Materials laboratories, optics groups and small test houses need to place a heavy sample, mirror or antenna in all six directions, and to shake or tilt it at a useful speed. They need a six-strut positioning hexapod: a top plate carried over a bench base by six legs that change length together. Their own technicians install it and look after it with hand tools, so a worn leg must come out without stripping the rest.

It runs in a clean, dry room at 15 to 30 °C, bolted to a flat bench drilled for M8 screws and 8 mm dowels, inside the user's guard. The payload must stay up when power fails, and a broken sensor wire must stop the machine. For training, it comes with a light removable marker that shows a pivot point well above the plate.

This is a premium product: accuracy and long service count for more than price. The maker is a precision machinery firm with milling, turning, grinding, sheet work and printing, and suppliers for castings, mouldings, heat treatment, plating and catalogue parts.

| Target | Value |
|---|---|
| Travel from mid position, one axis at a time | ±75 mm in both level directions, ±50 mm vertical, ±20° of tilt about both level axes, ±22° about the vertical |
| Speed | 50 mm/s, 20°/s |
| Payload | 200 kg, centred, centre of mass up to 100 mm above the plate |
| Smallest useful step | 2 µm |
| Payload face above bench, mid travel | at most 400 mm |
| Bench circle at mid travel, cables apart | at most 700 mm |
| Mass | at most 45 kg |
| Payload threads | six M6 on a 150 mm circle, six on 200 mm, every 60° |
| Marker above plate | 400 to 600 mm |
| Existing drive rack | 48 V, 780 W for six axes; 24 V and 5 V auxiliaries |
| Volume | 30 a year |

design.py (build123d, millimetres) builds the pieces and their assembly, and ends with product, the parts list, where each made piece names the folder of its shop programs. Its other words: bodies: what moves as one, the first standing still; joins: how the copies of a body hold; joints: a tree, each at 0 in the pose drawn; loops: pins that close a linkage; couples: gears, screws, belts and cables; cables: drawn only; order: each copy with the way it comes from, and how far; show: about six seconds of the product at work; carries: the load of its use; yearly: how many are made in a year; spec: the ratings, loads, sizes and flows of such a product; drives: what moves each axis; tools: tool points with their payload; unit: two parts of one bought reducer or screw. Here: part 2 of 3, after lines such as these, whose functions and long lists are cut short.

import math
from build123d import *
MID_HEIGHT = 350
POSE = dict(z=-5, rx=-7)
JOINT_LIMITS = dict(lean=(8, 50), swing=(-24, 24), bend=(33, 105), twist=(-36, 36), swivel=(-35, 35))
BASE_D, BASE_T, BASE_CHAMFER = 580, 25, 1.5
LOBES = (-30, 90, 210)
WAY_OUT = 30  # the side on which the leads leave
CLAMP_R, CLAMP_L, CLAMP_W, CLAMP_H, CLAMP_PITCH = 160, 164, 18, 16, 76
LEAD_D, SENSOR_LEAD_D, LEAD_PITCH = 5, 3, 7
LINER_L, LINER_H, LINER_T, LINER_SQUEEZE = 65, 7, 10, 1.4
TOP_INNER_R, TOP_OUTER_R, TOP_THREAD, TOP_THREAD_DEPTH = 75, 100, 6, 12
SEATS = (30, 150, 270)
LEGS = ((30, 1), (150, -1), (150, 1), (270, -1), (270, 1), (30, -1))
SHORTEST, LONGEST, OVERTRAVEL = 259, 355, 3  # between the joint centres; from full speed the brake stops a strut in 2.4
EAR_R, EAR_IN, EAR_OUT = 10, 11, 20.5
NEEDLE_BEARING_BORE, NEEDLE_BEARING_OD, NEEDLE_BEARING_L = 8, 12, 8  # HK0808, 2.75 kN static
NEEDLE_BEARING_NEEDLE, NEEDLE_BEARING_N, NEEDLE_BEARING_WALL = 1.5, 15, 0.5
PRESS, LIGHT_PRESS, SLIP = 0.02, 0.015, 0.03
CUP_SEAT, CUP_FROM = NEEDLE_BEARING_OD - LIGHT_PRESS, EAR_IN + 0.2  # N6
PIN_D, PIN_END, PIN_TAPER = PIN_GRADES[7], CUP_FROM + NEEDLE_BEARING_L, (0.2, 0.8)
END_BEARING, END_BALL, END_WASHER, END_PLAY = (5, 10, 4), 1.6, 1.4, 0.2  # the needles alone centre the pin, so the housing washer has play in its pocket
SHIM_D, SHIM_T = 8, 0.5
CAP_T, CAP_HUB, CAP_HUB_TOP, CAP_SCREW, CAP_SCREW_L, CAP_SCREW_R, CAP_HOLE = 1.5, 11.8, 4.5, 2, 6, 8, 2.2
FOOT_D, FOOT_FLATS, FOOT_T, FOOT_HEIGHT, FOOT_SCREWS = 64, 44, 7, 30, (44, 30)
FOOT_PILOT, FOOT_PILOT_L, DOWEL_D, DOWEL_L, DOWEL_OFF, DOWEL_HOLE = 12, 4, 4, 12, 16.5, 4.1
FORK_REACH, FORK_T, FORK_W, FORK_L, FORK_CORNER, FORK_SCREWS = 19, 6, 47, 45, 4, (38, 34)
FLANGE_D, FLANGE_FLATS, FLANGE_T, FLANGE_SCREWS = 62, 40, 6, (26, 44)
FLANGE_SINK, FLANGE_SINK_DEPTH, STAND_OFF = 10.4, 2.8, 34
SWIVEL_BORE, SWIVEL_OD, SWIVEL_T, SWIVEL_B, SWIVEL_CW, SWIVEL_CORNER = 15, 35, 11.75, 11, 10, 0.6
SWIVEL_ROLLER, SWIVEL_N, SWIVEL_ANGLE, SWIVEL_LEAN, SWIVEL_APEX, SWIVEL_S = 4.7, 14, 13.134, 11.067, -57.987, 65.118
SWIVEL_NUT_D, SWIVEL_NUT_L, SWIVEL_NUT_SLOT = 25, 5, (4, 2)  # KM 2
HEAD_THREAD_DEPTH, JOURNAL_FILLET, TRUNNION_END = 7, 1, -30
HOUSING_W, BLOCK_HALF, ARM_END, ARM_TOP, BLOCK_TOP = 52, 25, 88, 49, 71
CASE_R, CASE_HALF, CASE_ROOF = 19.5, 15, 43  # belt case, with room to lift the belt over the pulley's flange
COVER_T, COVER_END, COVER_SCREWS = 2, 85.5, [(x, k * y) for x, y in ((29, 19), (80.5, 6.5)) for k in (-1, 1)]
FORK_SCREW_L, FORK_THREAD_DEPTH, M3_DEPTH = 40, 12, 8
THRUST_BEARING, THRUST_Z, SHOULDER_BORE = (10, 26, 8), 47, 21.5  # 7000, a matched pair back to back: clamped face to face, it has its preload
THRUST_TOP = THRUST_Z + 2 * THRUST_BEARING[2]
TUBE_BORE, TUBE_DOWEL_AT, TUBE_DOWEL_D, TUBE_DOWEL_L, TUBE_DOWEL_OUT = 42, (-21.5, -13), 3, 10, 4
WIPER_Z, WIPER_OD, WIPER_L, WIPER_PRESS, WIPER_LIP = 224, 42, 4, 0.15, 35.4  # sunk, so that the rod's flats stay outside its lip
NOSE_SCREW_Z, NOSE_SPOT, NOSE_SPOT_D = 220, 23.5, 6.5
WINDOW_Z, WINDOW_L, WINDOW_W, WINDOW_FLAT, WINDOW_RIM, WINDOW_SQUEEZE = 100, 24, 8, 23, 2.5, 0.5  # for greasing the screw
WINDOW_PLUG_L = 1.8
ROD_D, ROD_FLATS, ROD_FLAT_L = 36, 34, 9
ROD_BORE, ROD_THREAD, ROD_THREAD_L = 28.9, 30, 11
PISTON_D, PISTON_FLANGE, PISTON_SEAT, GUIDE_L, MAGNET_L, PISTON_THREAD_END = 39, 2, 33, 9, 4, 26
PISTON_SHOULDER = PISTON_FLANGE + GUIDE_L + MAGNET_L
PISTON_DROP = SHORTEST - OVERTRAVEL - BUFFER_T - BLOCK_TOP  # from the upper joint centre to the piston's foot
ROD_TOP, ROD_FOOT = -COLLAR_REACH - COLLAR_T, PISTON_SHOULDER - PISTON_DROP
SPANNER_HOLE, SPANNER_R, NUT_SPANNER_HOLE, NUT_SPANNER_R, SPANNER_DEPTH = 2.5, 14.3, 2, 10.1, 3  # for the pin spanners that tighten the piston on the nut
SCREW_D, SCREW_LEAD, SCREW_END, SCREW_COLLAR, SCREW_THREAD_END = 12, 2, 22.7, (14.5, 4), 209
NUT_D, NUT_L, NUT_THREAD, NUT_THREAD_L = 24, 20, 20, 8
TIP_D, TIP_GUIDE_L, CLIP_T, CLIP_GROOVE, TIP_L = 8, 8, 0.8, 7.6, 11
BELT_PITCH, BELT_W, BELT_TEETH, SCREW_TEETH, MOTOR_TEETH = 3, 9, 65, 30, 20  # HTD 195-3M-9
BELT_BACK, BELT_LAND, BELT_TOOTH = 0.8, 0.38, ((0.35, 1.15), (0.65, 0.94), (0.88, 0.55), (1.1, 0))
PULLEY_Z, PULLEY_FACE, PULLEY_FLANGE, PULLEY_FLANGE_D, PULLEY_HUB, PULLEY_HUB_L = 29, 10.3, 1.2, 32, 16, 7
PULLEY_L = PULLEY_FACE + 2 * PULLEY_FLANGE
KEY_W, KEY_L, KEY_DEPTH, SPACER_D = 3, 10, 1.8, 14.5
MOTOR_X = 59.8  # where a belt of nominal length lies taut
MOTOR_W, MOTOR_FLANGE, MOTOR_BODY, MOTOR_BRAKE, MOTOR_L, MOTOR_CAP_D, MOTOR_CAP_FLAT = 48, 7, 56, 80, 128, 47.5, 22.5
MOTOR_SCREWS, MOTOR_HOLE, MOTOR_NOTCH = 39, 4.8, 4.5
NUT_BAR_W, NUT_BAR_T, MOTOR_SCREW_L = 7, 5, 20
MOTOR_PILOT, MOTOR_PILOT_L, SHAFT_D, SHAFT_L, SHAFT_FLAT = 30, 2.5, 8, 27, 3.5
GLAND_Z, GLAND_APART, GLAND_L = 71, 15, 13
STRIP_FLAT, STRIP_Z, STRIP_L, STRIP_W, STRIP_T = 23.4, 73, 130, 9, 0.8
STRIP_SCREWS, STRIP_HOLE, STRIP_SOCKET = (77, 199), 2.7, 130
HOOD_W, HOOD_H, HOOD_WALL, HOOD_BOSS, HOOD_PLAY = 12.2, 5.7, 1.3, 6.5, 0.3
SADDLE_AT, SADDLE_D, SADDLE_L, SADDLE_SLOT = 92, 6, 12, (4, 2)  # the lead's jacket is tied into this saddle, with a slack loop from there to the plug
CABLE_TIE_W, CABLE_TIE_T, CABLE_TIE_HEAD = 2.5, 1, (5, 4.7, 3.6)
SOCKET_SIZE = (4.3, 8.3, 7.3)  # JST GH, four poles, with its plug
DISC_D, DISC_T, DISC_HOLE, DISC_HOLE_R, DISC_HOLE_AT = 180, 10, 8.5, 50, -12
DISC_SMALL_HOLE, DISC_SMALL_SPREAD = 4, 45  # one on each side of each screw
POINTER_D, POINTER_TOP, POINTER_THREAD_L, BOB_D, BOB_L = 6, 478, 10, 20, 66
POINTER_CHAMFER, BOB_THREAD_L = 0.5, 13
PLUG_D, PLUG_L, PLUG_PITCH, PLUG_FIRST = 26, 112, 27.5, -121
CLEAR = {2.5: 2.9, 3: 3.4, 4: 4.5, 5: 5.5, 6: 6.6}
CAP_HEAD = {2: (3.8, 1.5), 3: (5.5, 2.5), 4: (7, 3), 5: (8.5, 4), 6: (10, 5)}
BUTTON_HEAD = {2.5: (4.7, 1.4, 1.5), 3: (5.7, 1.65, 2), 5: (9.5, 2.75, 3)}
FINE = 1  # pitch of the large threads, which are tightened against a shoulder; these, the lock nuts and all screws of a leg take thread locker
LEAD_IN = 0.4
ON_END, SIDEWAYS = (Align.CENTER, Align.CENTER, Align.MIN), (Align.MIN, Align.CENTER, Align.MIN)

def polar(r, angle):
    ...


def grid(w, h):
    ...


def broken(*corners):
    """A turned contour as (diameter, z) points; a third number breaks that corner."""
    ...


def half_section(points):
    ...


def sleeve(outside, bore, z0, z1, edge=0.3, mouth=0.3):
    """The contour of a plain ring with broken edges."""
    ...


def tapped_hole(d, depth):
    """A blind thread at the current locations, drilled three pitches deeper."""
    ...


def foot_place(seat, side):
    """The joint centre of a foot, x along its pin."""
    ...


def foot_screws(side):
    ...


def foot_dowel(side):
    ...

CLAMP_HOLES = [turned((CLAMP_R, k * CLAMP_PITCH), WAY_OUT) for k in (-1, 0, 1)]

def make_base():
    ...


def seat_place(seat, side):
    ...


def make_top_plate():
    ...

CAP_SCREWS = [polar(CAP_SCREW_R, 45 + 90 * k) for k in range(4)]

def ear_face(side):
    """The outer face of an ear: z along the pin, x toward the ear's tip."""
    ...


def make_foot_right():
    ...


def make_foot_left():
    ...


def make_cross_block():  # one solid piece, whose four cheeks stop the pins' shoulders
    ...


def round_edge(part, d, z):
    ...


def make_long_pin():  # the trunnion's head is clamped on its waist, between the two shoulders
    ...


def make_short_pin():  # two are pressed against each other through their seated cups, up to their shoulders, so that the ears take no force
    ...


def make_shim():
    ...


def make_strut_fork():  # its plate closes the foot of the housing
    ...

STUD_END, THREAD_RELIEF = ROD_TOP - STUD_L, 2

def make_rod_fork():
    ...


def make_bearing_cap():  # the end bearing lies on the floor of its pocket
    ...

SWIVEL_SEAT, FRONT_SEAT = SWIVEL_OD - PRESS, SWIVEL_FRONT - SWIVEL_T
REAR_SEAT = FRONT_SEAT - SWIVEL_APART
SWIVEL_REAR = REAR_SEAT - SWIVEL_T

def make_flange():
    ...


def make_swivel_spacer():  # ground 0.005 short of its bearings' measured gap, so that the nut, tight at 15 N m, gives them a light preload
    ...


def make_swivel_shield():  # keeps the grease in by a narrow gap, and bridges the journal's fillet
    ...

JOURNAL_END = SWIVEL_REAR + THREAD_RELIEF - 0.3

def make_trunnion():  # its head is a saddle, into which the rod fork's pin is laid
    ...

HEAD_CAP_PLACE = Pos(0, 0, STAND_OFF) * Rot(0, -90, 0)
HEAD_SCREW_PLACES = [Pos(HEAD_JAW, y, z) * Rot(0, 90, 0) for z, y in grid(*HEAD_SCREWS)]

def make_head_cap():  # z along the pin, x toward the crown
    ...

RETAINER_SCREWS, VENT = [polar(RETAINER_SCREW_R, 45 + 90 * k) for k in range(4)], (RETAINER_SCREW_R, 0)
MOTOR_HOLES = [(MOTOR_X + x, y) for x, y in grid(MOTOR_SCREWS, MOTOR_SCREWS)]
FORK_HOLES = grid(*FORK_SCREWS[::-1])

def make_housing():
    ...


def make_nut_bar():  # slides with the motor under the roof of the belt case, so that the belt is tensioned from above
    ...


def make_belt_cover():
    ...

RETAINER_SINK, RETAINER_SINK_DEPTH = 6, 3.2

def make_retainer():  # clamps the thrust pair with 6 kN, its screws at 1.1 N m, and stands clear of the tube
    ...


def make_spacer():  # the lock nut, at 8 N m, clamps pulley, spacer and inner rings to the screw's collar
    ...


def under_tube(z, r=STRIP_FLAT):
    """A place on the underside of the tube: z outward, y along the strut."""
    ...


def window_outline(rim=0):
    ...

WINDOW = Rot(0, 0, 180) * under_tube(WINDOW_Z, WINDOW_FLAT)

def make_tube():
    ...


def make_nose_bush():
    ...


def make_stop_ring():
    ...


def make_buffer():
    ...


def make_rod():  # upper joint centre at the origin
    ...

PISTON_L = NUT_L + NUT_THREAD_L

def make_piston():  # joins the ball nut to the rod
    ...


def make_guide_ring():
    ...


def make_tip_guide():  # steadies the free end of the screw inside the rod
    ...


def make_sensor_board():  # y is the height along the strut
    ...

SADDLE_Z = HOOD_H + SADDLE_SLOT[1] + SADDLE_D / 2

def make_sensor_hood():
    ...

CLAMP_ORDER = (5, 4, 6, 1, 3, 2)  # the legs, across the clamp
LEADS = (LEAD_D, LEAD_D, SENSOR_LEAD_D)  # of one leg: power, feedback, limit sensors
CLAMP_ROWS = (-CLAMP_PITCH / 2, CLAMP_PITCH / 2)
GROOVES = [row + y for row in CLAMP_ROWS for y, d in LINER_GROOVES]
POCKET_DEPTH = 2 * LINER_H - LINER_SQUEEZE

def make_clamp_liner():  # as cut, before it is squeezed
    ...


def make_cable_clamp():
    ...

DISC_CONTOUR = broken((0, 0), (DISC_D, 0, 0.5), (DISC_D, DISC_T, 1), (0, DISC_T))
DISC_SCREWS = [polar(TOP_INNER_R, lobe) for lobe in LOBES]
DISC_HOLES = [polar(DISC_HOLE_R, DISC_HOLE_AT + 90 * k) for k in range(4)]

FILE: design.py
DISC_SMALL_HOLES = [polar(TOP_INNER_R, lobe + k * DISC_SMALL_SPREAD) for lobe in LOBES for k in (-1, 1)]


def make_payload_disc():
    with BuildPart() as disc:
        revolve(half_section(DISC_CONTOUR))
        Hole(POINTER_D / 2)
        with Locations(*DISC_SCREWS):
            Hole(CLEAR[TOP_THREAD] / 2)
        with Locations(*DISC_HOLES):
            Hole(DISC_HOLE / 2)
        with Locations(*DISC_SMALL_HOLES):
            Hole(DISC_SMALL_HOLE / 2)
    return disc.part


def make_pointer_rod():  # only marks the pivot of a demonstration: a hand would bend it
    with BuildPart() as rod:
        Cylinder(POINTER_D / 2, POINTER_TOP + POINTER_THREAD_L, align=ON_END)
        chamfer(rod.edges().filter_by(GeomType.CIRCLE), POINTER_CHAMFER)
    return rod.part


BOB_CONTOUR = broken((0, 0), (BOB_D, 0, 0.5), (BOB_D, BOB_L, 0.5), (0, BOB_L))


def make_pointer_tip():
    with BuildPart() as tip:
        revolve(half_section(BOB_CONTOUR))
        with Locations(Rot(180, 0, 0)):
            tapped_hole(POINTER_D, BOB_THREAD_L)
    return tip.part


# ---------------------------------------------------------------- bought parts

def key_socket(flats, top, depth):
    extrude(Pos(0, 0, top) * Face(Wire.make_polygon([polar(flats / math.sqrt(3), 60 * k) for k in range(6)])), -depth, mode=Mode.SUBTRACT)


def make_cap_screw(d, length):
    head, key = CAP_HEAD[d]
    with BuildPart() as screw:
        revolve(half_section(broken((0, -length), (d, -length, 0.12 * d), (d, 0), (head, 0), (head, d, 0.1 * d), (0, d))))
        key_socket(key, d, 0.55 * d)
    return screw.part


def make_button_screw(d, length):
    head, height, key = BUTTON_HEAD[d]
    with BuildPart() as screw:
        revolve(half_section(broken((0, -length), (d, -length, 0.12 * d), (d, 0), (head, 0), (head, 0.15 * height), (0.85 * head, 0.6 * height), (1.25 * key, height), (0, height))))
        key_socket(key, height, 0.7 * height)
    return screw.part


def make_set_screw(d, length):  # ISO 4026
    with BuildPart() as screw:
        revolve(half_section(broken((0, -length), (d, -length, 0.12 * d), (d, 0), (0, 0))))
        key_socket(d / 2, 0, 0.4 * length)
    return screw.part


def make_swivel_nut():
    width, depth = SWIVEL_NUT_SLOT
    with BuildPart() as nut:
        revolve(half_section(sleeve(SWIVEL_NUT_D, SWIVEL_BORE, 0, SWIVEL_NUT_L, edge=1)))
        with PolarLocations(SWIVEL_NUT_D / 2 - depth, 4):
            Box(depth, width, SWIVEL_NUT_L, align=SIDEWAYS, mode=Mode.SUBTRACT)
    return nut.part


def make_lock_nut(d, flats):
    with BuildPart() as nut:
        with BuildSketch():
            RegularPolygon(flats / 2, 6, major_radius=False)
        extrude(amount=d / 2)
        revolve(half_section([(d, 0), (flats, 0), (1.2 * flats, 0.12 * d), (1.2 * flats, 0.38 * d), (flats, d / 2), (d, d / 2)]), mode=Mode.INTERSECT)
    return nut.part


def make_dowel(d, length):
    with BuildPart() as pin:
        Cylinder(d / 2, length, align=ON_END)
        chamfer(pin.edges().filter_by(GeomType.CIRCLE), LEAD_IN)
    return pin.part


def make_needle_bearing_cup():
    with BuildPart() as cup:
        Cylinder(NEEDLE_BEARING_OD / 2, NEEDLE_BEARING_L)
        fillet(cup.edges().filter_by(GeomType.CIRCLE), 0.8 * NEEDLE_BEARING_WALL)  # drawn and rolled over
        Cylinder(NEEDLE_BEARING_OD / 2 - NEEDLE_BEARING_WALL, NEEDLE_BEARING_L - 2 * NEEDLE_BEARING_WALL, mode=Mode.SUBTRACT)
        Cylinder(NEEDLE_BEARING_BORE / 2 + 0.2 * NEEDLE_BEARING_NEEDLE, NEEDLE_BEARING_L, mode=Mode.SUBTRACT)  # the lips keep the cage in
    return Pos(0, 0, NEEDLE_BEARING_L / 2) * cup.part


def make_needle_bearing_needles():
    middle, room = (NEEDLE_BEARING_BORE + NEEDLE_BEARING_NEEDLE) / 2, NEEDLE_BEARING_L - 2 * NEEDLE_BEARING_WALL
    with BuildPart() as needles:
        Cylinder(middle + 0.25 * NEEDLE_BEARING_NEEDLE, room - 0.2)  # the cage
        Cylinder(middle - 0.2 * NEEDLE_BEARING_NEEDLE, room, mode=Mode.SUBTRACT)
        with PolarLocations(middle, NEEDLE_BEARING_N):
            Cylinder(middle - PIN_D / 2, room - 0.4 * NEEDLE_BEARING_NEEDLE - 0.6)
    return Pos(0, 0, NEEDLE_BEARING_L / 2) * needles.part


END_BALLS = (END_BEARING[0] + END_BEARING[1]) / 4  # the radius of their path


def make_end_bearing_inner():  # the shaft washer
    d, outside, height = END_BEARING
    with BuildPart() as washer:
        revolve(half_section(sleeve(outside - END_PLAY, d, 0, END_WASHER, edge=0.1, mouth=0.1)))
        with Locations((0, 0, height / 2)):
            Torus(END_BALLS, END_BALL / 2, mode=Mode.SUBTRACT)
    return washer.part


def make_end_bearing_outer():  # the housing washer, with the caged balls as one ring
    d, outside, height = END_BEARING
    with BuildPart() as washer:
        revolve(half_section(sleeve(outside, d + END_PLAY, height - END_WASHER, height, edge=0.15, mouth=0.1)))
        with Locations((0, 0, height / 2)):
            Torus(END_BALLS, END_BALL / 2)
    return washer.part


def make_swivel_outer_ring():
    slope = math.tan(math.radians(SWIVEL_ANGLE))
    with BuildPart() as ring:
        Cylinder(SWIVEL_OD / 2, SWIVEL_CW, align=ON_END)
        fillet(ring.edges().filter_by(GeomType.CIRCLE).sort_by(Axis.Z)[0], SWIVEL_CORNER)
        Cone(0.04 - SWIVEL_APEX * slope, 0.04 + (SWIVEL_CW - SWIVEL_APEX) * slope, SWIVEL_CW, align=ON_END, mode=Mode.SUBTRACT)
    return ring.part


def make_swivel_inner_ring():  # with the rollers and their cage
    half = math.radians(SWIVEL_ANGLE - SWIVEL_LEAN)  # the roller's own taper
    slope = math.tan(math.radians(SWIVEL_LEAN) - half)
    long = 0.68 * SWIVEL_B
    low, high = SWIVEL_T - 0.87 * SWIVEL_B, SWIVEL_T - 0.19 * SWIVEL_B  # the raceway lies between two ribs
    r_low, r_high = (low - SWIVEL_APEX) * slope + 0.05, (high - SWIVEL_APEX) * slope + 0.05
    cage = (SWIVEL_BORE + SWIVEL_OD) / 4 + 0.2 * SWIVEL_ROLLER
    flare = 0.41 * SWIVEL_B * math.tan(math.radians(SWIVEL_LEAN))
    with BuildPart() as ring:
        with Locations((0, 0, (low + high) / 2)):
            Cone(cage - flare, cage + flare, 0.82 * SWIVEL_B)
            Cone(cage - flare - 0.12 * SWIVEL_ROLLER, cage + flare - 0.12 * SWIVEL_ROLLER, 0.82 * SWIVEL_B, mode=Mode.SUBTRACT)
        with Locations(*[Rot(0, 0, 360 * k / SWIVEL_N) * Pos(0, 0, SWIVEL_APEX) * Rot(0, SWIVEL_LEAN, 0) * Pos(0, 0, SWIVEL_S) for k in range(SWIVEL_N)]):
            Cone((SWIVEL_S - long / 2) * math.tan(half), (SWIVEL_S + long / 2) * math.tan(half), long)
        with BuildSketch(Plane.XZ):
            Polygon((SWIVEL_BORE / 2, SWIVEL_T - SWIVEL_B), (r_low + 0.12 * SWIVEL_ROLLER, SWIVEL_T - SWIVEL_B), (r_low + 0.12 * SWIVEL_ROLLER, low), (r_low, low), (r_high, high),
                    (r_high + 0.35 * SWIVEL_ROLLER, high), (r_high + 0.35 * SWIVEL_ROLLER, SWIVEL_T), (SWIVEL_BORE / 2, SWIVEL_T), align=None)
        revolve(axis=Axis.Z)
        fillet(round_edge(ring, SWIVEL_BORE, SWIVEL_T), SWIVEL_CORNER)
    return ring.part


def make_inner_ring(size):
    d, outside, width = size
    with BuildPart() as ring:
        revolve(half_section(sleeve(d + 0.32 * (outside - d), d, 0, width, edge=0.1)))
    return ring.part


def make_outer_ring(size):  # with the balls, cage and seals
    d, outside, width = size
    land, lip = outside - 0.3 * (outside - d), d + 0.32 * (outside - d) + 0.1
    with BuildPart() as ring:
        revolve(half_section(broken((lip, 0.5), (land, 0.5), (land, 0), (outside, 0, 0.3), (outside, width, 0.3), (land, width), (land, width - 0.5), (lip, width - 0.5))))
    return ring.part


KEY_PLACE = Pos(THRUST_BEARING[0] / 2 - KEY_DEPTH, 0, PULLEY_Z + PULLEY_L / 2) * Rot(0, 90, 0)
LOCK_THREAD_END, SCREW_THREAD_FROM, CLIP_Z = PULLEY_Z + 0.8, THRUST_TOP + SCREW_COLLAR[1], SCREW_THREAD_END + TIP_GUIDE_L + 0.1


def make_key(width=KEY_W):
    with BuildPart() as key:
        with BuildSketch():
            SlotOverall(KEY_L, width)
        extrude(amount=KEY_W)
    return key.part


def make_ball_screw():  # the ball thread at its major diameter
    journal, tip = THRUST_BEARING[0], SCREW_THREAD_END + TIP_L
    with BuildPart() as screw:
        revolve(half_section(broken((0, SCREW_END), (journal, SCREW_END, 0.6), (journal, THRUST_TOP), (SCREW_COLLAR[0], THRUST_TOP), (SCREW_COLLAR[0], SCREW_THREAD_FROM, 0.5), (SCREW_D, SCREW_THREAD_FROM),
                                    (SCREW_D, SCREW_THREAD_END, 0.5), (TIP_D, SCREW_THREAD_END), (TIP_D, CLIP_Z), (CLIP_GROOVE, CLIP_Z), (CLIP_GROOVE, CLIP_Z + CLIP_T + 0.1), (TIP_D, CLIP_Z + CLIP_T + 0.1), (TIP_D, tip, 0.5), (0, tip))))
        add(KEY_PLACE * make_key(KEY_W - PRESS), mode=Mode.SUBTRACT)  # keyway P9
    return screw.part


def make_ball_nut():
    with BuildPart() as nut:
        revolve(half_section(broken((SCREW_D + 0.1, 2), (SCREW_D + 5, 2), (SCREW_D + 5, 0), (NUT_D, 0, 0.5), (NUT_D, NUT_L, 0.5), (NUT_THREAD - 1.6, NUT_L), (NUT_THREAD - 1.6, NUT_L + 1.5),
                                    (NUT_THREAD, NUT_L + 1.5), (NUT_THREAD, PISTON_L, 0.6), (SCREW_D + 0.1, PISTON_L))))
        with PolarLocations(NUT_SPANNER_R, 2):
            Cylinder(NUT_SPANNER_HOLE / 2, SPANNER_DEPTH, align=ON_END, mode=Mode.SUBTRACT)
    return nut.part


def make_circlip():  # DIN 471 8 x 0.8
    with BuildPart() as clip:
        with BuildSketch():
            with Locations((0, 0.3)):
                Circle(CLIP_GROOVE / 2 + 1.2)
            with Locations((0, -4.6)):
                RectangleRounded(6.6, 4, 1)
            Circle(CLIP_GROOVE / 2, mode=Mode.SUBTRACT)
            Rectangle(1.8, TIP_D, align=(Align.CENTER, Align.MAX), mode=Mode.SUBTRACT)
            with Locations((-2.1, -5.3), (2.1, -5.3)):
                Circle(0.6, mode=Mode.SUBTRACT)
        extrude(amount=CLIP_T)
    return clip.part


SCREW_PITCH_R, MOTOR_PITCH_R = [teeth * BELT_PITCH / math.tau for teeth in (SCREW_TEETH, MOTOR_TEETH)]
BELT_SLOPE = math.asin((SCREW_PITCH_R - MOTOR_PITCH_R) / MOTOR_X)
BELT_RUN = MOTOR_X * math.cos(BELT_SLOPE)


def belt_point(s, h):
    """s along the loop, clockwise from where the belt leaves the screw's pulley, and h outside the pitch line."""
    r1, r2, a = SCREW_PITCH_R, MOTOR_PITCH_R, BELT_SLOPE
    wrap = r2 * (math.pi - 2 * a)
    if s < BELT_RUN:
        return (r1 + h) * math.sin(a) + s * math.cos(a), (r1 + h) * math.cos(a) - s * math.sin(a)
    if s < BELT_RUN + wrap:
        x, y = polar(r2 + h, 90 - math.degrees(a + (s - BELT_RUN) / r2))
        return MOTOR_X + x, y
    s -= BELT_RUN + wrap
    if s < BELT_RUN:
        return MOTOR_X + (r2 + h) * math.sin(a) - s * math.cos(a), -(r2 + h) * math.cos(a) - s * math.sin(a)
    return polar(r1 + h, math.degrees(a - (s - BELT_RUN) / r1) - 90)


def make_belt():
    half = [(u, -BELT_LAND - depth) for u, depth in BELT_TOOTH]
    teeth = [belt_point((k + 0.5) * BELT_PITCH + u, h) for k in range(BELT_TEETH) for u, h in [(-u, h) for u, h in half[::-1]] + half]
    (x1, y1), (x2, y2) = belt_point(0, BELT_BACK), belt_point(BELT_RUN, BELT_BACK)
    with BuildPart() as belt:
        with BuildLine() as back:
            Line((x1, y1), (x2, y2))
            ThreePointArc((x2, y2), (MOTOR_X + MOTOR_PITCH_R + BELT_BACK, 0), (x2, -y2))
            Line((x2, -y2), (x1, -y1))
            ThreePointArc((x1, -y1), (-SCREW_PITCH_R - BELT_BACK, 0), (x1, y1))
        extrude(Face(back.wire(), [Wire.make_polygon(teeth)]), amount=BELT_W, dir=(0, 0, 1))
    return belt.part


def pulley_rim(teeth, first_groove):
    """An HTD 3M rim from z = 0 up."""
    r = teeth * BELT_PITCH / math.tau - BELT_LAND
    with BuildPart(mode=Mode.PRIVATE) as rim:
        with BuildSketch():
            Circle(r)
            with PolarLocations(r, teeth, first_groove):
                Polygon((0.3, 1.25), (-0.6, 0.93), (-1.28, 0.45), (-1.28, -0.45), (-0.6, -0.93), (0.3, -1.25), align=None, mode=Mode.SUBTRACT)
        extrude(amount=PULLEY_L)
    return rim.part


def make_screw_pulley():
    with BuildPart() as pulley:
        add(pulley_rim(SCREW_TEETH, 90 - math.degrees(BELT_SLOPE) + 180 / SCREW_TEETH))
        with Locations((0, 0, 0), (0, 0, PULLEY_L - PULLEY_FLANGE)):
            Cylinder(PULLEY_FLANGE_D / 2, PULLEY_FLANGE, align=ON_END)
        Hole(THRUST_BEARING[0] / 2 + 0.01)
        Box(THRUST_BEARING[0] / 2 + 1.4, KEY_W + 0.02, PULLEY_L, align=SIDEWAYS, mode=Mode.SUBTRACT)
    return pulley.part


SET_SCREW_PLACES = [Rot(0, 0, turn) * Pos(SHAFT_FLAT + 4, 0, -PULLEY_HUB_L / 2) * Rot(0, 90, 0) for turn in (0, 90)]


def make_motor_pulley():  # without flanges, and its teeth chamfered down to the hub, so that it slides into the slack belt as the motor goes on
    with BuildPart() as pulley:
        add(pulley_rim(MOTOR_TEETH, 90 - math.degrees(BELT_SLOPE + (BELT_PITCH / 2 - BELT_RUN) / MOTOR_PITCH_R)))
        Cone(PULLEY_HUB / 2, PULLEY_HUB / 2 + PULLEY_L, PULLEY_L, align=ON_END, mode=Mode.INTERSECT)
        with Locations((0, 0, -PULLEY_HUB_L)):
            Cylinder(PULLEY_HUB / 2, PULLEY_HUB_L, align=ON_END)
        Hole(SHAFT_D / 2 + 0.01)
        with Locations(*SET_SCREW_PLACES):
            Cylinder(3 / 2, PULLEY_HUB * 0.6, mode=Mode.SUBTRACT)
    return pulley.part


def motor_outline(width):
    """Square, with the corners notched for the flange screws."""
    with BuildSketch() as plan:
        Rectangle(width, width)
        with GridLocations(MOTOR_SCREWS + MOTOR_W / 2, MOTOR_SCREWS + MOTOR_W / 2, 2, 2):
            RectangleRounded(MOTOR_W / 2 + 2 * MOTOR_NOTCH, MOTOR_W / 2 + 2 * MOTOR_NOTCH, MOTOR_NOTCH, mode=Mode.SUBTRACT)
    return plan.sketch


STATOR, ROTOR_D, STACK = (37, 21), 20, (12, 48)


def make_motor_body():  # flange face at z = 0
    with BuildPart() as body:
        with BuildSketch():
            RectangleRounded(MOTOR_W, MOTOR_W, 2)
            with GridLocations(MOTOR_SCREWS, MOTOR_SCREWS, 2, 2):
                Circle(MOTOR_HOLE / 2, mode=Mode.SUBTRACT)
        extrude(amount=MOTOR_FLANGE)
        extrude(motor_outline(MOTOR_W), MOTOR_BODY)
        with Locations((0, 0, -MOTOR_PILOT_L)):
            Cylinder(MOTOR_PILOT / 2, MOTOR_PILOT_L, align=ON_END)
        with Locations((0, 0, STACK[0] - 3)):
            Cylinder(STATOR[0] / 2, STACK[1] - STACK[0] + 6, align=ON_END, mode=Mode.SUBTRACT)
        Hole(SHAFT_D / 2 + SLIP)
    return body.part


def make_motor_stator():
    with BuildPart() as stator:
        revolve(half_section(sleeve(*STATOR, STACK[0] - 2, STACK[1] + 2, edge=2, mouth=2)))
    return stator.part


def make_motor_brake():
    with BuildPart() as brake:
        extrude(Pos(0, 0, MOTOR_BODY) * motor_outline(MOTOR_W - 2), MOTOR_BRAKE - MOTOR_BODY)
        extrude(Pos(0, 0, MOTOR_BODY + 1) * motor_outline(MOTOR_W), 8)
        extrude(Pos(0, 0, MOTOR_BODY + 10) * motor_outline(MOTOR_W), MOTOR_BRAKE - MOTOR_BODY - 10)
        with Locations((0, 0, MOTOR_BODY + 4)):  # room of the brake disc
            Cylinder(STATOR[0] / 2 - 2, 4, align=ON_END, mode=Mode.SUBTRACT)
        Hole(SHAFT_D / 2 + SLIP)
    return brake.part


def make_motor_encoder():
    with BuildPart() as cap:
        with Locations((0, 0, MOTOR_BRAKE)):
            Cylinder(MOTOR_CAP_D / 2, MOTOR_L - MOTOR_BRAKE, align=ON_END)
        fillet(cap.edges().sort_by(Axis.Z)[-1], 2)
        split(bisect_by=Plane.XZ.offset(-MOTOR_CAP_FLAT))
        revolve(half_section([(0, MOTOR_BRAKE), (STATOR[0], MOTOR_BRAKE), (STATOR[0], MOTOR_BRAKE + 18), (0, MOTOR_BRAKE + 18)]), mode=Mode.SUBTRACT)
    return cap.part


def make_motor_rotor():  # shaft with magnets, brake disc and encoder disc
    steps = [(SHAFT_D, -SHAFT_L, STACK[0]), (ROTOR_D, *STACK), (SHAFT_D, STACK[1], MOTOR_BODY + 4.5), (STATOR[0] - 6, MOTOR_BODY + 4.5, MOTOR_BODY + 7.5), (SHAFT_D, MOTOR_BODY + 7.5, MOTOR_BRAKE + 15), (STATOR[0] - 6, MOTOR_BRAKE + 15, MOTOR_BRAKE + 17)]
    with BuildPart() as rotor:
        revolve(half_section([(0, -SHAFT_L), *[(d, z) for d, *ends in steps for z in ends], (0, steps[-1][2])]))
        chamfer(rotor.edges().sort_by(Axis.Z)[0], LEAD_IN)
        with Locations((0, 0, -SHAFT_L)):  # flats for the set screws
            with PolarLocations(SHAFT_FLAT, 2, 0, 180):
                Box(SHAFT_D, SHAFT_D, PULLEY_HUB_L + 3, align=SIDEWAYS, mode=Mode.SUBTRACT)
    return rotor.part


GLAND_PLACES = [Location(Plane((k * GLAND_APART / 2, -MOTOR_W / 2, GLAND_Z), x_dir=(0, 0, 1), z_dir=(0, -1, 0))) for k in (1, -1)]


def make_motor_gland():
    with BuildPart() as gland:
        revolve(half_section(broken((LEAD_D, 0), (9, 0), (9, 5), (11, 5), (11, GLAND_L, 1.8), (LEAD_D, GLAND_L))))
        for z, height in ((0, 3), (5, 4.5)):
            with BuildSketch(Plane.XY.offset(z)):
                RegularPolygon(5.6, 6, major_radius=False)
                Circle(LEAD_D / 2, mode=Mode.SUBTRACT)
            extrude(amount=height)
    return gland.part


def make_magnet():
    with BuildPart() as magnet:
        revolve(half_section(sleeve(PISTON_D, PISTON_SEAT + 0.1, PISTON_SHOULDER - MAGNET_L, PISTON_SHOULDER, edge=0.1, mouth=0.1)))
    return magnet.part


def make_wiper():  # as sold: the rod spreads its lip
    case, top = WIPER_OD + WIPER_PRESS, WIPER_Z + WIPER_L
    with BuildPart() as wiper:
        revolve(half_section(broken((ROD_D + 2, WIPER_Z), (case, WIPER_Z, 0.3), (case, top - 0.8), (ROD_D + 2, top - 0.8), (ROD_D + 1, top), (WIPER_LIP, top), (WIPER_LIP, top - 0.8))))
    return wiper.part


def make_window_plug():
    with BuildPart() as plug:
        extrude(window_outline(WINDOW_RIM), 1.2)
        extrude(window_outline(WINDOW_SQUEEZE), -WINDOW_PLUG_L)
    return plug.part


def make_sensor_socket():
    with BuildPart() as socket:
        Box(*SOCKET_SIZE, align=ON_END)
        with Locations((SOCKET_SIZE[0] / 2, 0, SOCKET_SIZE[2])):  # the notch that keys the plug
            Box(1.6, 3, 5, mode=Mode.SUBTRACT)
    return socket.part


def make_cable_tie():  # closed round the y axis, its tail cut flush
    r, (length, width, height) = SADDLE_D / 2, CABLE_TIE_HEAD
    with BuildPart() as tie:
        with Locations((-r - CABLE_TIE_T / 2, 0, -r - height / 2)):
            Box(length, width, height)
        fillet(tie.edges().filter_by(Axis.Z), length / 5)
        with BuildSketch(Plane.XZ):  # the strap leaves the head sideways and comes back down into it
            for reach, mode in ((r + CABLE_TIE_T, Mode.ADD), (r, Mode.SUBTRACT)):
                Circle(reach, mode=mode)
                Rectangle(reach, reach, align=(Align.MAX, Align.MAX), mode=mode)
        extrude(amount=CABLE_TIE_W / 2, both=True)
    return tie.part


def make_plug():  # an M23 cable coupling with its mate: gland, shell, coupling nut, shell, gland
    half = [(LEAD_D + 4, 0), (17, 0, 1.5), (17, 9), (PLUG_D - 1, 11), (PLUG_D - 1, 30), (PLUG_D - 3, 30), (PLUG_D - 3, 33), (PLUG_D, 33, 0.8), (PLUG_D, PLUG_L / 2 - 1, 0.8), (PLUG_D - 4, PLUG_L / 2 - 1)]
    with BuildPart() as plug:
        revolve(half_section([(0, 0), *broken(*half, *[(d, PLUG_L - z, *cut) for d, z, *cut in half[::-1]]), (0, PLUG_L)]))
    return plug.part


# ---------------------------------------------------------------- where everything stands

def plate_place(x=0, y=0, z=0, rx=0, ry=0, rz=0):
    """The top plate, moved from mid travel and turned about the middle of its payload face."""
    return Pos(x, y, MID_HEIGHT + z) * Rot(rx, ry, rz)


PLATE = plate_place(**POSE)
UPSIDE_DOWN = Rot(180, 0, 0)

class Leg:
    """The frames of one leg's links, with the top plate at the given place."""

    def __init__(self, number, plate=PLATE):
        self.number, (self.azimuth, self.side) = number, LEGS[number - 1]
        self.foot = foot_place(self.azimuth, self.side)
        self.seat = plate * seat_place(self.azimuth, self.side)
        self.lower, self.upper = self.foot.position, (self.seat * Pos(0, 0, STAND_OFF)).position
        self.length, self.along = (self.upper - self.lower).length, (self.upper - self.lower).normalized()
        self.foot_pin, self.normal = Plane(self.foot).x_dir, Plane(self.seat).z_dir
        self.cross_pin, self.top_pin = self.along.cross(self.foot_pin).normalized(), self.along.cross(self.normal).normalized()
        self.outward = self.cross_pin.cross(self.along)
        self.cross = Location(Plane(self.lower, x_dir=self.foot_pin, z_dir=self.foot_pin.cross(self.cross_pin)))
        self.fork = Location(Plane(self.lower, x_dir=self.cross_pin, z_dir=-self.along))
        self.strut = Location(Plane(self.lower, x_dir=self.outward, z_dir=self.along))
        self.rod = Location(Plane(self.upper, x_dir=self.top_pin, z_dir=self.along))
        self.piston = self.rod * Pos(0, 0, -PISTON_DROP)
        self.trunnion = Location(Plane(self.seat.position, x_dir=self.top_pin, z_dir=self.normal))
        hand = Rot(0, 0, 90 - 90 * self.side)  # tube and motor are turned so that their leads leave underneath
        self.tube = self.strut * hand
        self.shaft = self.strut * Pos(MOTOR_X, 0, ARM_TOP)
        self.motor = self.shaft * hand
        self.pulley = self.strut * Pos(MOTOR_X, 0, PULLEY_Z)
        self.strip = self.tube * under_tube(0)
        self.swivel = [self.seat * Pos(0, 0, FRONT_SEAT), self.seat * Pos(0, 0, REAR_SEAT) * UPSIDE_DOWN]
        self.ears = [fork * ear_face(side) for fork in (self.foot, self.fork, self.rod) for side in (-1, 1)]
        self.pins = [ear * Pos(0, 0, -EAR_OUT) for ear in self.ears]  # from the joint centre out through each ear
        self.head = self.trunnion * HEAD_CAP_PLACE


legs = [Leg(number) for number in range(1, 7)]
CLAMP = Rot(0, 0, WAY_OUT) * Pos(CLAMP_R, 0, BASE_T)
LINERS = [CLAMP * Pos(0, row, POCKET_DEPTH / 2) * Location(Plane.YZ) * Rot(turn, 0, 0) * Pos(0, 0, -LINER_T / 2) for turn in (0, 180) for row in CLAMP_ROWS]
# The plugs lie in a heap, half a pitch apart: those at odd places rest on their neighbours
PLUG_STARTS = {0: 256, 2: 270, 3: 264, 4: 272, 5: 268, 6: 264, 7: 270, 8: 274, 9: 268, 10: 272, 11: 276, 12: 270}
PLUG_RISE = math.sqrt(PLUG_D ** 2 - (PLUG_PITCH / 2) ** 2)
PLUGS = [Rot(0, 0, WAY_OUT) * Pos(start, PLUG_FIRST + k * PLUG_PITCH / 2, PLUG_D / 2 + k % 2 * PLUG_RISE) * Rot(0, 90, 0) for k, start in PLUG_STARTS.items()]

if __name__ == "__main__":
    foot_right, foot_left, block, strut_fork, rod_fork = make_foot_right(), make_foot_left(), make_cross_block(), make_strut_fork(), make_rod_fork()
    cap, long_pin, short_pin, flange, trunnion = make_bearing_cap(), make_long_pin(), make_short_pin(), make_flange(), make_trunnion()
    swivel_spacer, shield, buffer = make_swivel_spacer(), make_swivel_shield(), make_buffer()
    shim, head_cap, nut_bar, liner = make_shim(), make_head_cap(), make_nut_bar(), make_clamp_liner()
    housing, cover, retainer, spacer, tube, bush, stop = make_housing(), make_belt_cover(), make_retainer(), make_spacer(), make_tube(), make_nose_bush(), make_stop_ring()
    rod, piston, guide, tip_guide, board, hood = make_rod(), make_piston(), make_guide_ring(), make_tip_guide(), make_sensor_board(), make_sensor_hood()
    cup, needles, dowel, tube_dowel = make_needle_bearing_cup(), make_needle_bearing_needles(), make_dowel(DOWEL_D, DOWEL_L), make_dowel(TUBE_DOWEL_D, TUBE_DOWEL_L)
    thrust_inner, thrust_outer, swivel_inner, swivel_outer = make_inner_ring(THRUST_BEARING), make_outer_ring(THRUST_BEARING), make_swivel_inner_ring(), make_swivel_outer_ring()
    ball_screw, ball_nut, key, circlip, magnet, wiper = make_ball_screw(), make_ball_nut(), make_key(), make_circlip(), make_magnet(), make_wiper()
    belt, screw_pulley, motor_pulley, set_screw = make_belt(), make_screw_pulley(), make_motor_pulley(), make_set_screw(3, 4)
    motor_body, stator, brake, encoder, rotor, gland = make_motor_body(), make_motor_stator(), make_motor_brake(), make_motor_encoder(), make_motor_rotor(), make_motor_gland()
    end_inner, end_outer = make_end_bearing_inner(), make_end_bearing_outer()
    window_plug, socket, cable_tie, plug = make_window_plug(), make_sensor_socket(), make_cable_tie(), make_plug()
    lock_nut, swivel_nut = make_lock_nut(THRUST_BEARING[0], 16), make_swivel_nut()
    hood_screw, cover_screw, flange_screw = make_button_screw(2.5, 8), make_button_screw(3, 8), make_button_screw(5, 12)
    foot_screw, motor_screw, m3_screw, nose_screw = make_cap_screw(5, 16), make_cap_screw(4, MOTOR_SCREW_L), make_cap_screw(3, 10), make_cap_screw(3, 4)
    clamp_screw, disc_screw, fork_screw, cap_screw = make_cap_screw(5, 25), make_cap_screw(6, 20), make_cap_screw(4, FORK_SCREW_L), make_cap_screw(CAP_SCREW, CAP_SCREW_L)
    ear_faces, pin_axes = [ear for leg in legs for ear in leg.ears], [pin for leg in legs for pin in leg.pins]
    thrust_seats = [leg.strut * Pos(0, 0, THRUST_Z + k * THRUST_BEARING[2]) for leg in legs for k in (0, 1)]
    swivel_seats = [seat for leg in legs for seat in leg.swivel]
    assembly = Compound(children=[
        Location() * make_base(),  # Base-1
        PLATE * make_top_plate(),  # Top plate-1
        *[leg.foot * foot_right for leg in legs if leg.side > 0],  # Foot right
        *[leg.foot * foot_left for leg in legs if leg.side < 0],  # Foot left
        *[leg.foot * Pos(*p, FOOT_T - FOOT_HEIGHT) * foot_screw for leg in legs for p in foot_screws(leg.side)],  # Foot screw
        *[leg.foot * Pos(*foot_dowel(leg.side), -FOOT_HEIGHT - DOWEL_L + 4.5) * dowel for leg in legs],  # Foot dowel
        *[leg.cross * block for leg in legs],  # Cross block
        *[leg.pins[5] * long_pin for leg in legs],  # Long pin
        *[pin * short_pin for leg in legs for pin in leg.pins[:4]],  # Short pin
        *[pin * Pos(0, 0, CUP_FROM) * cup for pin in pin_axes],  # Needle cup
        *[pin * Pos(0, 0, CUP_FROM) * needles for pin in pin_axes],  # Needles
        *[pin * Pos(0, 0, PIN_END) * shim for pin in pin_axes],  # Shim
        *[pin * Pos(0, 0, PIN_END + SHIM_T) * end_inner for pin in pin_axes],  # End bearing inner
        *[pin * Pos(0, 0, PIN_END + SHIM_T) * end_outer for pin in pin_axes],  # End bearing outer
        *[ear * cap for ear in ear_faces],  # Bearing cap
        *[ear * Pos(*p, CAP_T) * cap_screw for ear in ear_faces for p in CAP_SCREWS],  # Cap screw
        *[leg.fork * strut_fork for leg in legs],  # Strut fork
        *[leg.strut * Pos(*p, FORK_REACH) * UPSIDE_DOWN * fork_screw for leg in legs for p in FORK_HOLES],  # Fork screw
        *[leg.strut * housing for leg in legs],  # Housing
        *[leg.strut * Pos(*TUBE_DOWEL_AT, ARM_TOP + TUBE_DOWEL_OUT - TUBE_DOWEL_L) * tube_dowel for leg in legs],  # Tube dowel
        *[leg.strut * Pos(0, 0, FORK_REACH) * cover for leg in legs],  # Belt cover
        *[leg.strut * Pos(*p, FORK_REACH) * UPSIDE_DOWN * cover_screw for leg in legs for p in COVER_SCREWS],  # Cover screw
        *[seat * thrust_inner for seat in thrust_seats],  # Thrust bearing inner
        *[seat * thrust_outer for seat in thrust_seats],  # Thrust bearing outer
        *[leg.strut * retainer for leg in legs],  # Retainer
        *[leg.strut * Pos(*p, BLOCK_TOP - RETAINER_SINK_DEPTH) * m3_screw for leg in legs for p in RETAINER_SCREWS],  # Retainer screw
        *[leg.strut * ball_screw for leg in legs],  # Ball screw
        *[leg.piston * ball_nut for leg in legs],  # Ball nut
        *[leg.strut * spacer for leg in legs],  # Spacer
        *[leg.strut * KEY_PLACE * key for leg in legs],  # Pulley key
        *[leg.strut * Pos(0, 0, PULLEY_Z) * screw_pulley for leg in legs],  # Screw pulley
        *[leg.strut * Pos(0, 0, PULLEY_Z) * UPSIDE_DOWN * lock_nut for leg in legs],  # Lock nut
        *[leg.strut * Pos(0, 0, PULLEY_Z + (PULLEY_L - BELT_W) / 2) * belt for leg in legs],  # Belt
        *[leg.pulley * motor_pulley for leg in legs],  # Motor pulley
        *[leg.pulley * place * set_screw for leg in legs for place in SET_SCREW_PLACES],  # Set screw
        *[leg.motor * motor_body for leg in legs],  # Motor body
        *[leg.motor * stator for leg in legs],  # Motor stator
        *[leg.motor * brake for leg in legs],  # Motor brake
        *[leg.motor * encoder for leg in legs],  # Motor encoder
        *[leg.shaft * rotor for leg in legs],  # Motor rotor
        *[leg.motor * place * gland for leg in legs for place in GLAND_PLACES],  # Motor gland
        *[leg.strut * Pos(*p, ARM_TOP + MOTOR_FLANGE) * motor_screw for leg in legs for p in MOTOR_HOLES],  # Motor screw
        *[leg.strut * Pos(MOTOR_X, k * MOTOR_SCREWS / 2, CASE_ROOF - NUT_BAR_T) * nut_bar for leg in legs for k in (-1, 1)],  # Nut bar
        *[leg.piston * piston for leg in legs],  # Piston
        *[leg.piston * guide for leg in legs],  # Guide ring
        *[leg.piston * magnet for leg in legs],  # Ring magnet
        *[leg.strut * tip_guide for leg in legs],  # Tip guide
        *[leg.strut * Pos(0, 0, CLIP_Z) * circlip for leg in legs],  # Circlip
        *[leg.rod * rod for leg in legs],  # Rod
        *[leg.strut * buffer for leg in legs],  # Buffer
        *[leg.tube * stop for leg in legs],  # Stop ring
        *[leg.tube * tube for leg in legs],  # Tube
        *[leg.tube * bush for leg in legs],  # Nose bush
        *[leg.tube * wiper for leg in legs],  # Wiper
        *[leg.tube * under_tube(NOSE_SCREW_Z, NOSE_SPOT) * nose_screw for leg in legs],  # Nose screw
        *[leg.tube * WINDOW * window_plug for leg in legs],  # Window plug
        *[leg.strip * board for leg in legs],  # Sensor board
        *[leg.strip * Pos(0, STRIP_SOCKET, STRIP_T) * socket for leg in legs],  # Sensor socket
        *[leg.strip * hood for leg in legs],  # Sensor hood
        *[leg.strip * Pos(0, y, HOOD_H) * hood_screw for leg in legs for y in STRIP_SCREWS],  # Hood screw
        *[leg.strip * Pos(0, SADDLE_AT, SADDLE_Z) * Rot(0, 60, 0) * cable_tie for leg in legs],  # Cable tie
        *[leg.rod * rod_fork for leg in legs],  # Rod fork
        *[leg.trunnion * trunnion for leg in legs],  # Trunnion
        *[leg.head * head_cap for leg in legs],  # Head cap
        *[leg.head * place * m3_screw for leg in legs for place in HEAD_SCREW_PLACES],  # Head screw
        *[leg.seat * shield for leg in legs],  # Swivel shield
        *[leg.seat * swivel_spacer for leg in legs],  # Swivel spacer
        *[leg.seat * Pos(0, 0, SWIVEL_REAR) * UPSIDE_DOWN * swivel_nut for leg in legs],  # Trunnion nut
        *[seat * swivel_inner for seat in swivel_seats],  # Swivel bearing inner
        *[seat * swivel_outer for seat in swivel_seats],  # Swivel bearing outer
        *[leg.seat * flange for leg in legs],  # Flange
        *[leg.seat * Pos(*p, FLANGE_T - FLANGE_SINK_DEPTH) * flange_screw for leg in legs for p in grid(*FLANGE_SCREWS)],  # Flange screw
        CLAMP * make_cable_clamp(),  # Cable clamp-1
        *[place * liner for place in LINERS],  # Clamp liner
        *[Pos(*p, BASE_T + CLAMP_H) * clamp_screw for p in CLAMP_HOLES],  # Clamp screw
        *[place * plug for place in PLUGS[0::2]],  # Power plug
        *[place * plug for place in PLUGS[1::2]],  # Feedback plug
        PLATE * make_payload_disc(),  # Payload disc-1
        *[PLATE * Pos(*p, DISC_T) * disc_screw for p in DISC_SCREWS],  # Disc screw
        PLATE * make_pointer_rod(),  # Pointer rod-1
        PLATE * Pos(0, 0, POINTER_TOP) * make_pointer_tip(),  # Pointer tip-1
    ])


# ---------------------------------------------------------------- the product

PER_LEG = {"Foot screw": 4, "Short pin": 4, "Head screw": 4, "Needle cup": 6, "Needles": 6, "Shim": 6, "End bearing inner": 6, "End bearing outer": 6, "Bearing cap": 6, "Cap screw": 24,
           "Fork screw": 4, "Cover screw": 4, "Nut bar": 2,
           "Thrust bearing inner": 2, "Thrust bearing outer": 2, "Retainer screw": 4, "Set screw": 2, "Motor gland": 2, "Motor screw": 4, "Hood screw": 2,
           "Swivel bearing inner": 2, "Swivel bearing outer": 2, "Flange screw": 4}
MOTOR_CASE = ("Motor body", "Motor stator", "Motor brake", "Motor encoder", "Motor gland")


def copies(leg, *names):
    """A leg's copies of these pieces; (name, k) picks one of several."""
    found = []
    for name in names:
        name, *picks = name if isinstance(name, tuple) else (name,)
        count = PER_LEG.get(name, 1)
        if name == "Foot":
            found.append(f"Foot {'right' if leg.side > 0 else 'left'}-{(leg.number + 1) // 2}")
        else:
            found += [f"{name}-{(leg.number - 1) * count + k + 1}" for k in picks or range(count)]
    return found


def cap_screws(k):
    return "Cap screw", *range(4 * k, 4 * k + 4)


def in_ears(*numbers):
    return [*[(name, *numbers) for name in ("Needle cup", "Needles", "End bearing outer", "Bearing cap")], *map(cap_screws, numbers)]


def on_pins(*numbers):
    return [(name, *numbers) for name in ("Shim", "End bearing inner")]


def xyz(v):
    return [round(c, 6) for c in v]


def way(place):
    return Plane(place).z_dir


def bodies_of(leg):
    n = leg.number
    return {
        f"cross {n}": copies(leg, "Cross block", "Short pin", *on_pins(0, 1, 2, 3)),
        f"strut {n}": copies(leg, "Housing", "Strut fork", *in_ears(2, 3), "Fork screw", "Belt cover", "Cover screw", "Thrust bearing outer", "Retainer", "Retainer screw", "Belt", *MOTOR_CASE, "Motor screw", "Nut bar",
                             "Buffer", "Stop ring", "Tube dowel", "Tube", "Nose bush", "Wiper", "Nose screw", "Window plug", "Sensor board", "Sensor socket", "Sensor hood", "Hood screw", "Cable tie"),
        f"screw {n}": copies(leg, "Ball screw", "Thrust bearing inner", "Spacer", "Pulley key", "Screw pulley", "Lock nut", "Tip guide", "Circlip"),
        f"rotor {n}": copies(leg, "Motor rotor", "Motor pulley", "Set screw"),
        f"rod {n}": copies(leg, "Rod", "Piston", "Ball nut", "Guide ring", "Ring magnet", "Rod fork", *in_ears(4, 5)),
        f"trunnion {n}": copies(leg, "Trunnion", "Head cap", "Head screw", "Swivel shield", "Swivel spacer", "Trunnion nut", "Swivel bearing inner", "Long pin", *on_pins(4, 5)),
    }


def joins_of(leg):
    pairs = [("Trunnion", "Long pin", "clamp"), ("Head cap", "Long pin", "clamp"), ("Sensor hood", "Cable tie", "tie"), ("Tube", "Nose bush", "press"), ("Tube", "Wiper", "press"), ("Tube", "Window plug", "press"),
             ("Retainer", "Buffer", "press"), ("Tube", "Stop ring", "press"), ("Housing", "Tube dowel", "press"), ("Sensor board", "Sensor socket", "solder"), ("Ball screw", "Pulley key", "press")]
    pairs += [("Cross block", ("Short pin", k), "press") for k in range(4)] + [("Flange", ("Swivel bearing outer", k), "press") for k in (0, 1)]
    pairs += [(("Foot", "Strut fork", "Rod fork")[k // 2], ("Needle cup", k), "press") for k in range(6)]
    return [[*copies(leg, a, b), how] for a, b, how in pairs] + [["Base-1", *copies(leg, "Foot dowel"), "press"]]


def joints_of(leg):
    n, lower, upper, along = leg.number, xyz(leg.lower), xyz(leg.upper), xyz(leg.along)
    lean = Vector(0, 0, 1).get_angle(way(leg.cross))
    swing = 90 - leg.along.get_angle(leg.foot_pin)
    bend = 180 - leg.along.get_angle(leg.normal)

    def limits(name, now=0):
        return [round(end - now, 1) for end in JOINT_LIMITS[name]]

    joints = [
        {"name": f"foot {n}", "type": "hinge", "on": "frame", "moves": f"cross {n}", "at": lower, "axis": xyz(leg.foot_pin * leg.side), "range": limits("lean", lean)},
        {"name": f"cardan {n}", "type": "hinge", "on": f"cross {n}", "moves": f"strut {n}", "at": lower, "axis": xyz(leg.cross_pin), "range": limits("swing", swing)},
        {"name": f"strut {n}", "type": "turn-slide", "on": f"strut {n}", "moves": f"rod {n}", "at": upper, "axis": along,
         "range": {"slide": [round(SHORTEST - leg.length, 1), round(LONGEST - leg.length, 1)], "turn": limits("twist")}},
        {"name": f"fork {n}", "type": "hinge", "on": f"rod {n}", "moves": f"trunnion {n}", "at": upper, "axis": xyz(-leg.top_pin), "range": limits("bend", bend)},
        {"name": f"screw {n}", "type": "hinge", "on": f"strut {n}", "moves": f"screw {n}", "at": xyz((leg.strut * Pos(0, 0, THRUST_Z + THRUST_BEARING[2])).position), "axis": along},
        {"name": f"motor {n}", "type": "hinge", "on": f"strut {n}", "moves": f"rotor {n}", "at": xyz(leg.shaft.position), "axis": along},
    ]
    if n == 1:  # the other five swivels close the loops
        joints.append({"name": "swivel 1", "type": "hinge", "on": "trunnion 1", "moves": "platform", "at": xyz(leg.seat.position), "axis": xyz(leg.normal), "range": limits("swivel")})
    return joints


def put(leg, names, direction, travel):
    return {"put": copies(leg, *names), "from": xyz(direction), "travel": travel}


def first(leg, *names):
    return {"put": copies(leg, *names)}


def group(name, steps, direction, travel):
    return [{"group": name, "steps": steps}, {"put": [f"@{name}"], "from": xyz(direction), "travel": travel}]


def press_cups(leg, *numbers):
    """On the bench, into the bare fork; each is then gauged."""
    return [put(leg, [("Needle cup", k), ("Needles", k)], way(leg.ears[k]), 12) for k in numbers]


def press_pins(leg, *numbers):
    return [put(leg, [("Short pin", k)], way(leg.ears[k]), 20) for k in numbers]


def close_ears(leg, *numbers):
    return [put(leg, names, way(leg.ears[k]), 10) for k in numbers for names in ([("Shim", k)], [("End bearing inner", k), ("End bearing outer", k)], [("Bearing cap", k)], [cap_screws(k)])]


def fit_foot(leg):
    up = Vector(0, 0, 1)
    return [put(leg, ["Foot dowel"], up, 15), *group(f"foot {leg.number}", [first(leg, "Foot"), *press_cups(leg, 0, 1)], up, 15), put(leg, ["Foot screw"], up, 45)]


def build_strut(leg):
    """In service, with the top plate propped: the sensor board comes off where it is, and so does the motor once the belt cover is off; the foot stays on the base.
    The strut comes off by its head cap and the foot's two pins, drawn by their threads; its belt is changed on the bench.
    Pins and shims go back into their own ears, where their shoulders bring both joint centres back to the calibrated places."""
    n, up, down, under = leg.number, leg.along, -leg.along, way(leg.strip)
    motor = [first(leg, *MOTOR_CASE, "Motor rotor"), put(leg, ["Motor pulley"], down, 25), *[put(leg, [("Set screw", k)], way(leg.pulley * place), 10) for k, place in enumerate(SET_SCREW_PLACES)]]
    tube = [first(leg, "Tube"), put(leg, ["Stop ring"], down, 160), put(leg, ["Nose bush"], up, 35), put(leg, ["Nose screw"], under, 10), put(leg, ["Wiper"], up, 10),
            *group(f"sensor board {n}", [first(leg, "Sensor board"), put(leg, ["Sensor socket"], under, 10)], under, 10), put(leg, ["Sensor hood"], under, 15), put(leg, ["Hood screw"], under, 12), put(leg, ["Window plug"], -under, 10)]
    cross = [first(leg, "Strut fork"), *press_cups(leg, 2, 3), put(leg, ["Cross block"], down, 25), *press_pins(leg, 2, 3), *close_ears(leg, 2, 3)]
    fork = [first(leg, "Rod fork"), *press_cups(leg, 4, 5), put(leg, ["Long pin"], way(leg.ears[5]), 48), *close_ears(leg, 4, 5)]  # the pin's smaller journal leads
    return [
        first(leg, "Housing"), put(leg, ["Tube dowel"], up, 25),
        *[put(leg, [("Thrust bearing inner", k), ("Thrust bearing outer", k)], up, 30) for k in (0, 1)],
        put(leg, ["Retainer"], up, 12), put(leg, ["Retainer screw"], up, 20), put(leg, ["Buffer"], up, 8),
        put(leg, ["Ball screw", "Ball nut"], up, 60), put(leg, ["Spacer"], down, 30),
        {"put": copies(leg, "Pulley key"), "path": [xyz(leg.outward * 5), xyz(down * 25)]},
        put(leg, ["Screw pulley"], down, 25), put(leg, ["Lock nut"], down, 12),
        {"put": copies(leg, "Belt"), "in_place": "wound"},  # an endless belt, laid slack over the screw's pulley
        *group(f"motor {n}", motor, up, 35), put(leg, ["Nut bar"], down, 26), put(leg, ["Motor screw"], up, 80),
        put(leg, ["Piston"], up, 130), put(leg, ["Guide ring"], up, 130), put(leg, ["Ring magnet"], up, 130), put(leg, ["Tip guide"], up, 15), put(leg, ["Circlip"], up, 6), put(leg, ["Rod"], up, 110),
        *group(f"tube {n}", tube, up, 250),
        *group(f"rod fork {n}", fork, up, 15),
        *group(f"cross {n}", cross, down, 12), put(leg, ["Fork screw"], down, 45),
        put(leg, ["Belt cover"], down, 8), put(leg, ["Cover screw"], down, 12),
    ]


def fit_flange(leg):
    out = leg.normal
    front, rear = [put(leg, [("Swivel bearing inner", k), ("Swivel bearing outer", k)], way(seat), 16) for k, seat in enumerate(leg.swivel)]
    swivel = [first(leg, "Flange"), front, put(leg, ["Swivel spacer"], -out, 20), rear, put(leg, ["Swivel shield"], out, 8), put(leg, ["Trunnion"], out, 45), put(leg, ["Trunnion nut"], -out, 12)]
    return [*group(f"swivel {leg.number}", swivel, out, 40), put(leg, ["Flange screw"], out, 45)]


SWING_IN = 4  # degrees that take a rod fork clear of its trunnion


def fit_strut(leg):
    """The block goes into its foot from the high side and the long pin is swung into its saddle; a screw clamp presses the foot's two pins home."""
    name, high = f"strut {leg.number}", Plane(leg.cross).y_dir * leg.side
    return [{"group": name, "steps": build_strut(leg)},
            {"put": [f"@{name}"], "turn": {"at": xyz(leg.lower - leg.along), "axis": xyz(leg.top_pin), "angle": SWING_IN}, "path": [xyz(high * 8 + leg.along * 5), xyz(high * 30), xyz(leg.outward * 40 + leg.along * 40)]},
            *press_pins(leg, 0, 1), *close_ears(leg, 0, 1),
            {"put": copies(leg, "Head cap"), "path": [xyz(leg.normal * 5), xyz(leg.normal * 25 + leg.along * 10)]}, put(leg, ["Head screw"], leg.normal, 18),
            {"put": copies(leg, "Cable tie"), "in_place": "tied"}]


def station(body, place, direction=None):
    return [body, xyz(place.position), xyz(direction or way(place))]


PLUG_TOP, TIED_Z, LOOP_R = STRIP_T + SOCKET_SIZE[2], SADDLE_Z + SENSOR_LEAD_D / 2, 12
# The limit lead along its strip: out of the plug, over a slack loop, through the saddle and away from the strut
SENSOR_LEAD = [(STRIP_SOCKET, PLUG_TOP, 0), (STRIP_SOCKET - LOOP_R, PLUG_TOP + LOOP_R, 90), (SADDLE_AT + SADDLE_L / 2, TIED_Z, 90), (SADDLE_AT - SADDLE_L / 2, TIED_Z, 90),
               (SADDLE_AT - SADDLE_L / 2 - LOOP_R, TIED_Z + LOOP_R, 0)]


def leads_of(leg):
    """Each lead hangs from the strut in a slack loop, crosses the base to the clamp and ends in its plug."""
    rank, cables = CLAMP_ORDER.index(leg.number), []
    starts = [*[[leg.motor * place * Pos(0, 0, GLAND_L)] for place in GLAND_PLACES], [leg.strip * Pos(0, y, z) * Rot(turn, 0, 0) for y, z, turn in SENSOR_LEAD]]

    def lying(azimuth, r, across, z, heading, dip=0):
        return station("frame", Rot(0, 0, azimuth) * Pos(r, across, z), Vector(*polar(1, azimuth + heading), dip).normalized())

    for k, (start, d) in enumerate(zip(starts, LEADS)):
        groove = GROOVES[3 * rank + k]
        across = leg.side * (24 - 7 * k)
        if leg.azimuth == WAY_OUT:
            middle = [lying(WAY_OUT, 140, across, 80, 180), lying(WAY_OUT, 92, (across + groove) / 2, 54, 0, -99)]
        else:
            turn = 1 if leg.azimuth == SEATS[2] else -1
            middle = [lying(leg.azimuth, 135, across, 46, 180, -0.35), lying(WAY_OUT - 60 * turn, 50 + turn * across, 0, 34, 90 * turn)]
        clamp = [lying(WAY_OUT, CLAMP_R + x, groove, BASE_T + POCKET_DEPTH / 2, 0) for x in (-CLAMP_W / 2 - 5, CLAMP_W / 2 + 5)]
        plug = PLUGS[2 * rank + min(k, 1)] * Pos(0, (0, -1.5, 2.5)[k], 0)
        leaving, arriving = Vector(clamp[-1][1]), Vector(*tuple(plug.position)[:2], BASE_T + d)
        over_edge = station("frame", Pos((leaving + arriving) / 2), (1.5 * (arriving - leaving).normalized() - 0.5 * way(plug)).normalized())
        cables.append({"d": d, "finish": "black rubber", "through": [*[station(f"strut {leg.number}", place) for place in start], *middle, *clamp, over_edge, station("frame", plug)]})
    return cables


def tail(k, place):
    """The start of a 3 m cable to the controller."""
    return {"d": 9, "finish": ("orange plastic", "green plastic")[k % 2], "through": [station("frame", place * Pos(0, 0, PLUG_L)), station("frame", place * Pos(place.position.Z - 4.6, 0, PLUG_L + 90))]}


PLUG_NAMES = {place: f"{('Power', 'Feedback')[k % 2]} plug-{k // 2 + 1}" for k, place in enumerate(PLUG_STARTS)}


def move(seconds, **pose):
    return {"move": {f"strut {leg.number}.slide": round(Leg(leg.number, plate_place(**pose)).length - leg.length, 2) for leg in legs}, "seconds": seconds}


def made(name, material, finish, **more):
    return {name: {"folder": name.lower().replace(" ", "_"), "material": material, "finish": finish, **more}}


def unit(bought, material, finish, grams, **more):
    return {"bought": bought, "material": material, "finish": finish, "grams": grams, **more}


def thread(male, d, z0, z1, pitch=FINE):
    return {"male": male, "d": d, "pitch": pitch, "from": [0, 0, z0], "to": [0, 0, z1]}


ALUMINIUM, STAINLESS, ALLOY_STEEL, ACETAL, BRONZE = "aluminium 6061-T6", "stainless steel 303", "alloy steel 42CrMo4", "acetal (POM)", "phosphor bronze"
BEARING_STEEL, CASE_STEEL, POLYURETHANE = "bearing steel 100Cr6", "case-hardening steel 16MnCr5", "TPU"
BLACK_OXIDE = "#45474b stainless steel"
SERVO = "brushless servo motor 48 x 128, 48 V 130 W, 0.42 N m, 3000 rpm, with 24 V spring brake of 0.5 N m and multi-turn absolute encoder"
BALL_SCREW = "ground ball screw and preloaded nut 12 x 2, grade C3, 4.5 kN"
NEEDLE, END_THRUST = "drawn cup needle bearing HK0808, 8 x 12 x 8", "miniature thrust ball bearing F5-10M, 5 x 10 x 4"
THRUST, SWIVEL = "angular contact ball bearing 7000 2RS, 10 x 26 x 8, matched DB with light preload", "taper roller bearing 30202, 15 x 35 x 11.75"
GEARING = SCREW_TEETH / MOTOR_TEETH
STRUT_SPEED = 3000 / 60 / GEARING * SCREW_LEAD  # mm a second
STRUT_RATED, STRUT_PEAK = 1500, 1800  # N: 0.42 N m give 1700 N through belt and screw; the drive's current limit sets the peak, a third of what the joints' bearings bear at rest

product = {
    "name": "Positioning hexapod",
    "yearly": 30,
    "pieces": {
        **made("Base", ALUMINIUM, "#1c4f94 anodised aluminium"),
        **made("Top plate", ALUMINIUM, "#1f3c8c anodised aluminium"),
        **made("Foot right", STAINLESS, BLACK_OXIDE),
        **made("Foot left", STAINLESS, BLACK_OXIDE),
        **made("Cross block", ALLOY_STEEL, "nickel"),
        **made("Strut fork", STAINLESS, "stainless steel"),
        **made("Rod fork", STAINLESS, "stainless steel", threads=[thread(True, ROD_THREAD, STUD_END, ROD_TOP - THREAD_RELIEF)]),
        **made("Bearing cap", STAINLESS, "stainless steel"),
        **made("Long pin", BEARING_STEEL, "ground steel"),
        **made("Short pin", CASE_STEEL, "ground steel"),
        **made("Shim", "spring steel", "ground steel"),
        **made("Flange", STAINLESS, BLACK_OXIDE),
        **made("Trunnion", ALLOY_STEEL, "nickel", threads=[thread(True, SWIVEL_BORE, TRUNNION_END, JOURNAL_END - THREAD_RELIEF)]),
